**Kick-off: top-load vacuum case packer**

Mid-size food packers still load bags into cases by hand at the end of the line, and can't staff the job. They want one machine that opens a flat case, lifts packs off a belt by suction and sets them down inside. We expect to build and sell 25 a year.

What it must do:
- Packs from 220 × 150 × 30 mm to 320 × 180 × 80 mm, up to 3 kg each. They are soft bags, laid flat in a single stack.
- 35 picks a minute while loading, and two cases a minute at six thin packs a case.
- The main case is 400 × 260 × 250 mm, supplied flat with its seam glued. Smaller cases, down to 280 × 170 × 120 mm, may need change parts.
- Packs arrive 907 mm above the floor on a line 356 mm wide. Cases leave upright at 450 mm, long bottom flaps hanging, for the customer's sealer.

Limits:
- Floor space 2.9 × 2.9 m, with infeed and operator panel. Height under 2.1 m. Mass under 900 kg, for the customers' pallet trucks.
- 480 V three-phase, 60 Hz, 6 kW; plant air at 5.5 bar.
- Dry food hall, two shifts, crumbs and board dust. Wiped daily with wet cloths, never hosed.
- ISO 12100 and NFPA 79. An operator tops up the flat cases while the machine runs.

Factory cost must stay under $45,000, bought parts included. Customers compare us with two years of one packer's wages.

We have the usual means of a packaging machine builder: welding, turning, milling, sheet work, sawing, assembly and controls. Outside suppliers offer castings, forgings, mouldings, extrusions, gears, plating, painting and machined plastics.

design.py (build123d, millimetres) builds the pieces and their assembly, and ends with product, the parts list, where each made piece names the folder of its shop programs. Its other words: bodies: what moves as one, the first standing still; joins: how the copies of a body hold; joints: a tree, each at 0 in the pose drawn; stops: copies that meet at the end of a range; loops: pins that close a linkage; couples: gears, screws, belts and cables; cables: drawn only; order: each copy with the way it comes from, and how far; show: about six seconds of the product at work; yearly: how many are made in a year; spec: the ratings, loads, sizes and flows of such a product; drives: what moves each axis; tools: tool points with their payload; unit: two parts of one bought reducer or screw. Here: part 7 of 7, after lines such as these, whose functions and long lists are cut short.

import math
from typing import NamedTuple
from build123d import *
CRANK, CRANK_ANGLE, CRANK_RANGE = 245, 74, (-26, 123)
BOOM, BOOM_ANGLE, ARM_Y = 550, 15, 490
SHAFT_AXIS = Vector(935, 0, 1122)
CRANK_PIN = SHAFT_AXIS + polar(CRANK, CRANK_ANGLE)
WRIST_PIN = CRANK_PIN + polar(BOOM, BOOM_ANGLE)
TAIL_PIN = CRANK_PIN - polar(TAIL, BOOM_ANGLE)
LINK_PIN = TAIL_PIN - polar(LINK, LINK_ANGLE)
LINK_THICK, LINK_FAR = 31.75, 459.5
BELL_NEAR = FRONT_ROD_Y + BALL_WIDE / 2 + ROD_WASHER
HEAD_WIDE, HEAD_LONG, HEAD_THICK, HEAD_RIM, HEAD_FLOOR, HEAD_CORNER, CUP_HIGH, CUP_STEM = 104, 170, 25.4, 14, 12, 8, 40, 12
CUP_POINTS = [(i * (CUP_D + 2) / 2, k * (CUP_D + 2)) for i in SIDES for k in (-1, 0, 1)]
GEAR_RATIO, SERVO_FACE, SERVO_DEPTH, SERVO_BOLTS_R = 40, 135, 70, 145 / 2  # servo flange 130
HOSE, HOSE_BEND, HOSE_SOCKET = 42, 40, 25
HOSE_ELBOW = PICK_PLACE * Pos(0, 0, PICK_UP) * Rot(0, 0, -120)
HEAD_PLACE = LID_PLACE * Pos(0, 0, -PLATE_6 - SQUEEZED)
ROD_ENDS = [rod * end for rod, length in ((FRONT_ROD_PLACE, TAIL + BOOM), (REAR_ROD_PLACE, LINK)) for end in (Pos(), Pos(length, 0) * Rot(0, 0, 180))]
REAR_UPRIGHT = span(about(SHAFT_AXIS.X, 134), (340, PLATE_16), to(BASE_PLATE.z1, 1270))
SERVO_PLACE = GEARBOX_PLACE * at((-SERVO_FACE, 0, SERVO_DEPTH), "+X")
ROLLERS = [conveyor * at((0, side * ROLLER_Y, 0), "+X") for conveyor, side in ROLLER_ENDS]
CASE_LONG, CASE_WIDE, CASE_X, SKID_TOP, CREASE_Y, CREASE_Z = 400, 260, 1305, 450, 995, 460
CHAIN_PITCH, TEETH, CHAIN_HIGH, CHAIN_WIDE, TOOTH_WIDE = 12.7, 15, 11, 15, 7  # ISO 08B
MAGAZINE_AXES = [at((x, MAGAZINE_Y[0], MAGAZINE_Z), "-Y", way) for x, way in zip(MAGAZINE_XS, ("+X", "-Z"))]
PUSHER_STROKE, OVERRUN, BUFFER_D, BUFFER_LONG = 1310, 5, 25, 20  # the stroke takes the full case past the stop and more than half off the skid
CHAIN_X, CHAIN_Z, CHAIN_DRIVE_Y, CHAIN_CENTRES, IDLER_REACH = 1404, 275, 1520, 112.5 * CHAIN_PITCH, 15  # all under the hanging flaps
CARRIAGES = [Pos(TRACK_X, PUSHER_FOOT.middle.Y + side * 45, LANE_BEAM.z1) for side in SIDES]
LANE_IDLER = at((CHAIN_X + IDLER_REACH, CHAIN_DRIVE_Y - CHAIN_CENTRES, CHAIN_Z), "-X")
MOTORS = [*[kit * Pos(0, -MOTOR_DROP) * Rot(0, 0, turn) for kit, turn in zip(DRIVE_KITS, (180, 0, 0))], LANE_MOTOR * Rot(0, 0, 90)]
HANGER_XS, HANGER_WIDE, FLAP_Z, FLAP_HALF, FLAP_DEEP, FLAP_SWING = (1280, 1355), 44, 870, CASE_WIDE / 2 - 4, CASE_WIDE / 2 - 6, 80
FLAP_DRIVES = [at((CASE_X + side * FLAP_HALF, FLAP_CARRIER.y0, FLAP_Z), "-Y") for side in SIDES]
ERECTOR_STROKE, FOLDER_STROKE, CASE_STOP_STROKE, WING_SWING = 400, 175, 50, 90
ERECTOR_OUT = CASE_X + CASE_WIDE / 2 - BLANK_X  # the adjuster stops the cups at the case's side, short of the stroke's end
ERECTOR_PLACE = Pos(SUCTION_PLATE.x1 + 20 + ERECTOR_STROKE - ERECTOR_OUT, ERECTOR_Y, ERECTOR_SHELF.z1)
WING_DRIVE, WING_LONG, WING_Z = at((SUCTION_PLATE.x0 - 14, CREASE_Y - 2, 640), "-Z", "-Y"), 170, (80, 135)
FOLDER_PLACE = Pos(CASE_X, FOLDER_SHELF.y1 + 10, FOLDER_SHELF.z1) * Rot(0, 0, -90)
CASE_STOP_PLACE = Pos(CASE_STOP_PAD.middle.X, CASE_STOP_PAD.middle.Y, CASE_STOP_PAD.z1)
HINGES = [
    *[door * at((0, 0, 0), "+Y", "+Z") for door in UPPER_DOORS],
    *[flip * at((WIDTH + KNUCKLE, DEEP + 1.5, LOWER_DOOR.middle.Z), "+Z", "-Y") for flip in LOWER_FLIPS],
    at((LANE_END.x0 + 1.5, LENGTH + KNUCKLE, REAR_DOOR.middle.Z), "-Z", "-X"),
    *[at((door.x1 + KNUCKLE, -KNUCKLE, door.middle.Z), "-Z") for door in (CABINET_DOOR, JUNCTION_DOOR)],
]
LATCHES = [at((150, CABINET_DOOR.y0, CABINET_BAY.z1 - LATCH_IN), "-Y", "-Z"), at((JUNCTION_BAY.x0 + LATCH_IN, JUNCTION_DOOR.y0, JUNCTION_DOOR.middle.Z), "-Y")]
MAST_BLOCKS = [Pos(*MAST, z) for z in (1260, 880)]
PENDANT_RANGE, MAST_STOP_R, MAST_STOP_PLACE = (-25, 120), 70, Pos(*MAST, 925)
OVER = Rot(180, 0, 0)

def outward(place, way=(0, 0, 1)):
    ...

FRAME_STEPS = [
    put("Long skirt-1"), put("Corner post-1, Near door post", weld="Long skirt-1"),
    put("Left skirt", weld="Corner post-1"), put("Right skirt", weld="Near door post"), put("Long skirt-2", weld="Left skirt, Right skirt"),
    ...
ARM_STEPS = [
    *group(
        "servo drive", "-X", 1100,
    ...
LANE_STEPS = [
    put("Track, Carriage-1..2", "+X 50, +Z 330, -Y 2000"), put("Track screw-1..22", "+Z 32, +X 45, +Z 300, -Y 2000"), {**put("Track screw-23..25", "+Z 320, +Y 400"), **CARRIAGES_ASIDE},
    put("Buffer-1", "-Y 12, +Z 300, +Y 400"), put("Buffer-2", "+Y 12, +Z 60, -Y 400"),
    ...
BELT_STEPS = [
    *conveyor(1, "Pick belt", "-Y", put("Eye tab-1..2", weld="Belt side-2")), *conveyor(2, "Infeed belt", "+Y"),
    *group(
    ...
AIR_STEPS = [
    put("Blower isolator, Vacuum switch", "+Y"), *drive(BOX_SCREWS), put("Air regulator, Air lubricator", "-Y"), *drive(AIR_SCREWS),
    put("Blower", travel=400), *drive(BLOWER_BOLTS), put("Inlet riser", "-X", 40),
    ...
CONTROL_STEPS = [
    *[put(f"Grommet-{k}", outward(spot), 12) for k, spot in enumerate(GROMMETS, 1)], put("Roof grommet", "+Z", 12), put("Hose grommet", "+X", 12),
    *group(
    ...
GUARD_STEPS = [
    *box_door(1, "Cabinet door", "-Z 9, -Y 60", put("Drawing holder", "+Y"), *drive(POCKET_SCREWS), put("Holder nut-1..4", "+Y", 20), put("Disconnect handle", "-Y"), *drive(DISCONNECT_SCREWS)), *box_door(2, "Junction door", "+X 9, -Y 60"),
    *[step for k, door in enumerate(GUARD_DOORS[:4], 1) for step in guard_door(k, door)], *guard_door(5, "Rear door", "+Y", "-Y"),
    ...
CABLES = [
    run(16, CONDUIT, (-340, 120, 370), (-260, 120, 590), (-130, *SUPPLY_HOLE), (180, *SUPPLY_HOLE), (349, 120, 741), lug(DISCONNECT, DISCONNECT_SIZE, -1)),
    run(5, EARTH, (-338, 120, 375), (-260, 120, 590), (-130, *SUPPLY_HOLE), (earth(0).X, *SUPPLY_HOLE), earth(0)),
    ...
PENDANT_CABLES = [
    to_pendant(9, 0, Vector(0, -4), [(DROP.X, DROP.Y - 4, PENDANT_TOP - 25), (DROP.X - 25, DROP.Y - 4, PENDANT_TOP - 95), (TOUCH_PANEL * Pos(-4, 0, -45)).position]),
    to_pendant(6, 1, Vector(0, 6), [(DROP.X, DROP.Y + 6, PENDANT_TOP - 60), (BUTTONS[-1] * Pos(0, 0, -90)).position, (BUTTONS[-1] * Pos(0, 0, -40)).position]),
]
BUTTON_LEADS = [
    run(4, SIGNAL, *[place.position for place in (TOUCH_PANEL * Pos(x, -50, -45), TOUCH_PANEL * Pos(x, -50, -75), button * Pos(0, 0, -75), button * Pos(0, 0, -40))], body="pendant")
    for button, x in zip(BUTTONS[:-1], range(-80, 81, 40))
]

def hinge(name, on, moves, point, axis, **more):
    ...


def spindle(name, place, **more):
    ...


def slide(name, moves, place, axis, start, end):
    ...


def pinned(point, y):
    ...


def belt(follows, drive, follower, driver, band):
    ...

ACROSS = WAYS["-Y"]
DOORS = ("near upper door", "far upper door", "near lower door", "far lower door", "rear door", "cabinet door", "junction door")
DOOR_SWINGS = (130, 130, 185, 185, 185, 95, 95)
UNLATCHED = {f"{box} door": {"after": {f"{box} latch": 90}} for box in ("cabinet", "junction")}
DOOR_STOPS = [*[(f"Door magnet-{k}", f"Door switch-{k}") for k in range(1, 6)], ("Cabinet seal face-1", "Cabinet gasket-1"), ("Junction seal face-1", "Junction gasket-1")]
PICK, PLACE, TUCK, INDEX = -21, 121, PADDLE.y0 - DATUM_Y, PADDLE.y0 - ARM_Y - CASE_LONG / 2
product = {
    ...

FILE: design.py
    "joints": [
        hinge("crank", "frame", "crank", pinned(SHAFT_AXIS, REAR_UPRIGHT.y1), ACROSS, range=list(CRANK_RANGE)),
        spindle("servo rotor", SERVO_PLACE),
        hinge("crank pin", "crank", "boom", pinned(CRANK_PIN, ARM_Y), ACROSS),
        hinge("link foot", "frame", "control link", pinned(LINK_PIN, LINK_FAR - LINK_THICK / 2), ACROSS),
        hinge("wrist", "boom", "wrist", pinned(WRIST_PIN, ARM_Y), ACROSS),
        hinge("bell crank", "boom", "bell crank", pinned(TAIL_PIN, BELL_NEAR + LINK_THICK / 2), ACROSS),
        hinge("front rod", "bell crank", "front rod", ROD_ENDS[0].position, ACROSS),
        hinge("rear rod", "frame", "rear rod", ROD_ENDS[2].position, ACROSS),
        *[spindle(name, place) for name, place in zip(("pick belt", "pick idler", "infeed belt", "infeed idler"), ROLLERS)],
        *[spindle(name, place) for name, place in zip(("pick motor", "infeed motor", "magazine motor", "index motor"), MOTORS)],
        spindle("magazine", MAGAZINE_AXES[0]),
        spindle("magazine idler", MAGAZINE_AXES[1]),
        spindle("index idler", LANE_IDLER * Pos(0, 0, IDLER_REACH)),
        slide("case index", "pusher", CARRIAGES[0], "-Y", -OVERRUN, PUSHER_STROKE + OVERRUN),
        slide("erector", "erector", ERECTOR_PLACE * Pos(0, 0, 25), "-X", ERECTOR_OUT - ERECTOR_STROKE, ERECTOR_OUT),
        hinge("wing", "erector", "wing", WING_DRIVE.position, outward(WING_DRIVE), range=[0, WING_SWING]),
        slide("folder", "folder", FOLDER_PLACE * Pos(0, 0, 25), "+Y", 0, FOLDER_STROKE),
        slide("case stop", "case stop", CASE_STOP_PLACE, "+Z", 0, CASE_STOP_STROKE),
        spindle("left flap door", FLAP_DRIVES[0], range=[0, FLAP_SWING]),
        spindle("right flap door", FLAP_DRIVES[1] * OVER, range=[0, FLAP_SWING]),
        *[spindle(name, place * OVER, range=[0, swing], holds_by=[f"Fixed leaf-{k}", f"Moving leaf-{k}"], **UNLATCHED.get(name, {})) for k, (name, place, swing) in enumerate(zip(DOORS, HINGES, DOOR_SWINGS), 1)],
        *[hinge(f"{box} latch", f"{box} door", f"{box} latch", LATCHES[k - 1].position, ACROSS, range=[0, 90], holds_by=[f"Latch-{k}", f"Latch spindle-{k}"]) for k, box in enumerate(("cabinet", "junction"), 1)],
        spindle("pendant", MAST_BLOCKS[0], range=list(PENDANT_RANGE), holds_by=["Mast block-1", "Mast-1"]),
    ],
    "stops": [
        *[{"joint": name, "at": 0, "between": list(pair)} for name, pair in zip(DOORS, DOOR_STOPS)],
        *[{"joint": DOORS[k], "at": DOOR_SWINGS[k], "between": [f"Fixed leaf-{k + 1}", f"Hinge screw-{3 * k + 1}"]} for k in range(5)],
        *[{"joint": DOORS[k], "at": DOOR_SWINGS[k], "between": [f"Leaf screw-{4 * k + 1}", f"Moving leaf-{k + 1}"]} for k in (5, 6)],
        *[{"joint": "pendant", "at": end, "between": ["Mast stop-1", "Pendant post-1"]} for end in PENDANT_RANGE],
        *[{"joint": "case index", "at": end, "between": ["Pusher foot-1", f"Buffer-{k}"]} for k, end in enumerate((-OVERRUN, PUSHER_STROKE + OVERRUN), 1)],
    ],
    "loops": [
        {"between": ["control link", "boom"], "at": list(pinned(TAIL_PIN, LINK_FAR - LINK_THICK / 2)), "axis": list(ACROSS)},
        {"between": ["rear rod", "bell crank"], "at": list(ROD_ENDS[3].position), "axis": list(ACROSS)},
        {"between": ["front rod", "wrist"], "at": list(ROD_ENDS[1].position), "axis": list(ACROSS)},
    ],
    "couples": [
        {"follows": "servo rotor", "drive": "crank", "ratio": GEAR_RATIO, "between": ["Gearbox input-1", "Gearbox output-1"], "unit": True},
        belt("pick motor", "pick belt", "Pulley-2", "Pulley-1", "Toothed belt-1"),
        belt("pick idler", "pick belt", "Roller shell-2", "Roller shell-1", "Pick belt-1"),
        belt("infeed motor", "infeed belt", "Pulley-4", "Pulley-3", "Toothed belt-2"),
        belt("infeed idler", "infeed belt", "Roller shell-4", "Roller shell-3", "Infeed belt-1"),
        belt("magazine motor", "magazine", "Pulley-6", "Pulley-5", "Toothed belt-3"),
        belt("magazine idler", "magazine", "Sprocket-4", "Sprocket-1", "Magazine chain-1"),
        {**belt("index motor", "case index", "Sprocket-7", "Chain anchor-1", "Case chain-1"), "ratio": -360 / (TEETH * CHAIN_PITCH)},
        belt("index idler", "index motor", "Idler sprocket-1", "Sprocket-7", "Case chain-1"),
    ],
    "drives": [
        {"joint": "crank", "by": ["Servo-1", "Servo rotor-1"], "rated": 250, "peak": 500, "speed": 450, "brake": True},
        *[{"joint": name, "by": [f"Gearmotor-{k}", f"Gearmotor shaft-{k}"], "rated": 17, "peak": 30, "speed": 780} for k, name in enumerate(("pick belt", "infeed belt", "magazine"), 1)],
        {"joint": "case index", "by": ["Gearmotor-4", "Gearmotor shaft-4"], "rated": 560, "peak": 950, "speed": 410},
        {"joint": "erector", "by": ["Erector cylinder-1", "Erector rods-1"], "rated": 380, "peak": 440, "speed": 500},
        {"joint": "wing", "by": ["Flap drive-3", "Flap hub-3"], "rated": 3, "peak": 3, "speed": 180},
        {"joint": "folder", "by": ["Folder cylinder-1", "Folder rods-1"], "rated": 380, "peak": 440, "speed": 500},
        {"joint": "case stop", "by": ["Case stop cylinder-1", "Case stop rods-1"], "rated": 380, "peak": 440, "speed": 200},
        *[{"joint": f"{side} flap door", "by": [f"Flap drive-{k}", f"Flap hub-{k}"], "rated": 3, "peak": 3, "speed": 180} for k, side in enumerate(("left", "right"), 1)],
    ],
    "tools": [{"on": "Vacuum head-1", "at": list((HEAD_PLACE * Pos(0, 0, -HEAD_THICK - CUP_HIGH)).position), "payload_kg": 3}],
    "cables": [*CABLES, *PENDANT_CABLES, *BUTTON_LEADS],
    "order": [*FRAME_STEPS, *ARM_STEPS, *LANE_STEPS, *BELT_STEPS, *AIR_STEPS, *CONTROL_STEPS, *GUARD_STEPS],
    "show": [
        {"move": {"erector": ERECTOR_OUT, "magazine": 12, "left flap door": FLAP_SWING, "right flap door": FLAP_SWING, "infeed belt": 360}, "seconds": 0.75},
        {"move": {"erector": ERECTOR_OUT - CASE_WIDE, "wing": WING_SWING, "infeed belt": 720, "pick belt": 360}, "seconds": 0.55},
        {"move": {"erector": 0, "case stop": CASE_STOP_STROKE}, "seconds": 0.25},
        {"move": {"folder": FOLDER_STROKE, "case index": TUCK}, "seconds": 0.35},
        {"move": {"wing": 0}, "seconds": 0.5},
        {"move": {"case index": INDEX, "pick belt": 1080, "infeed belt": 1440}, "seconds": 1.75},
        {"move": {"crank": PICK, "left flap door": 0, "right flap door": 0, "folder": 0}, "seconds": 0.45},
        {"move": {"crank": PLACE, "pick belt": 1440}, "seconds": 0.7},
        {"move": {"crank": PICK, "infeed belt": 1800}, "seconds": 0.7},
        {"move": {"crank": PLACE - 3, "pick belt": 1800}, "seconds": 0.7},
        {"move": {"crank": 0, "case stop": 0}, "seconds": 0.5},
        {"move": {"left flap door": FLAP_SWING, "right flap door": FLAP_SWING}, "seconds": 0.45},
        {"move": {"case index": PUSHER_STROKE}, "seconds": 1.2},
    ],
    "spec": {
        "grams": 800000,
        "volts": 480,
        "watts": 6000,
        "flows": [{"of": "air", "bar": 0.25, "in": list((HEAD_PLACE * Pos(*CUP_POINTS[0], -HEAD_THICK - 20)).position), "out": list((HOSE_ELBOW * Pos(HOSE_BEND + HOSE_SOCKET - 5, 0, HOSE_BEND)).position), "bore": 6}],
        "loads": [{"on": "Vacuum head-1", "newtons": 200, "way": [0, 0, -1]}, {"on": "Pusher paddle-1", "newtons": 560, "way": [0, 1, 0]}],
    },
}
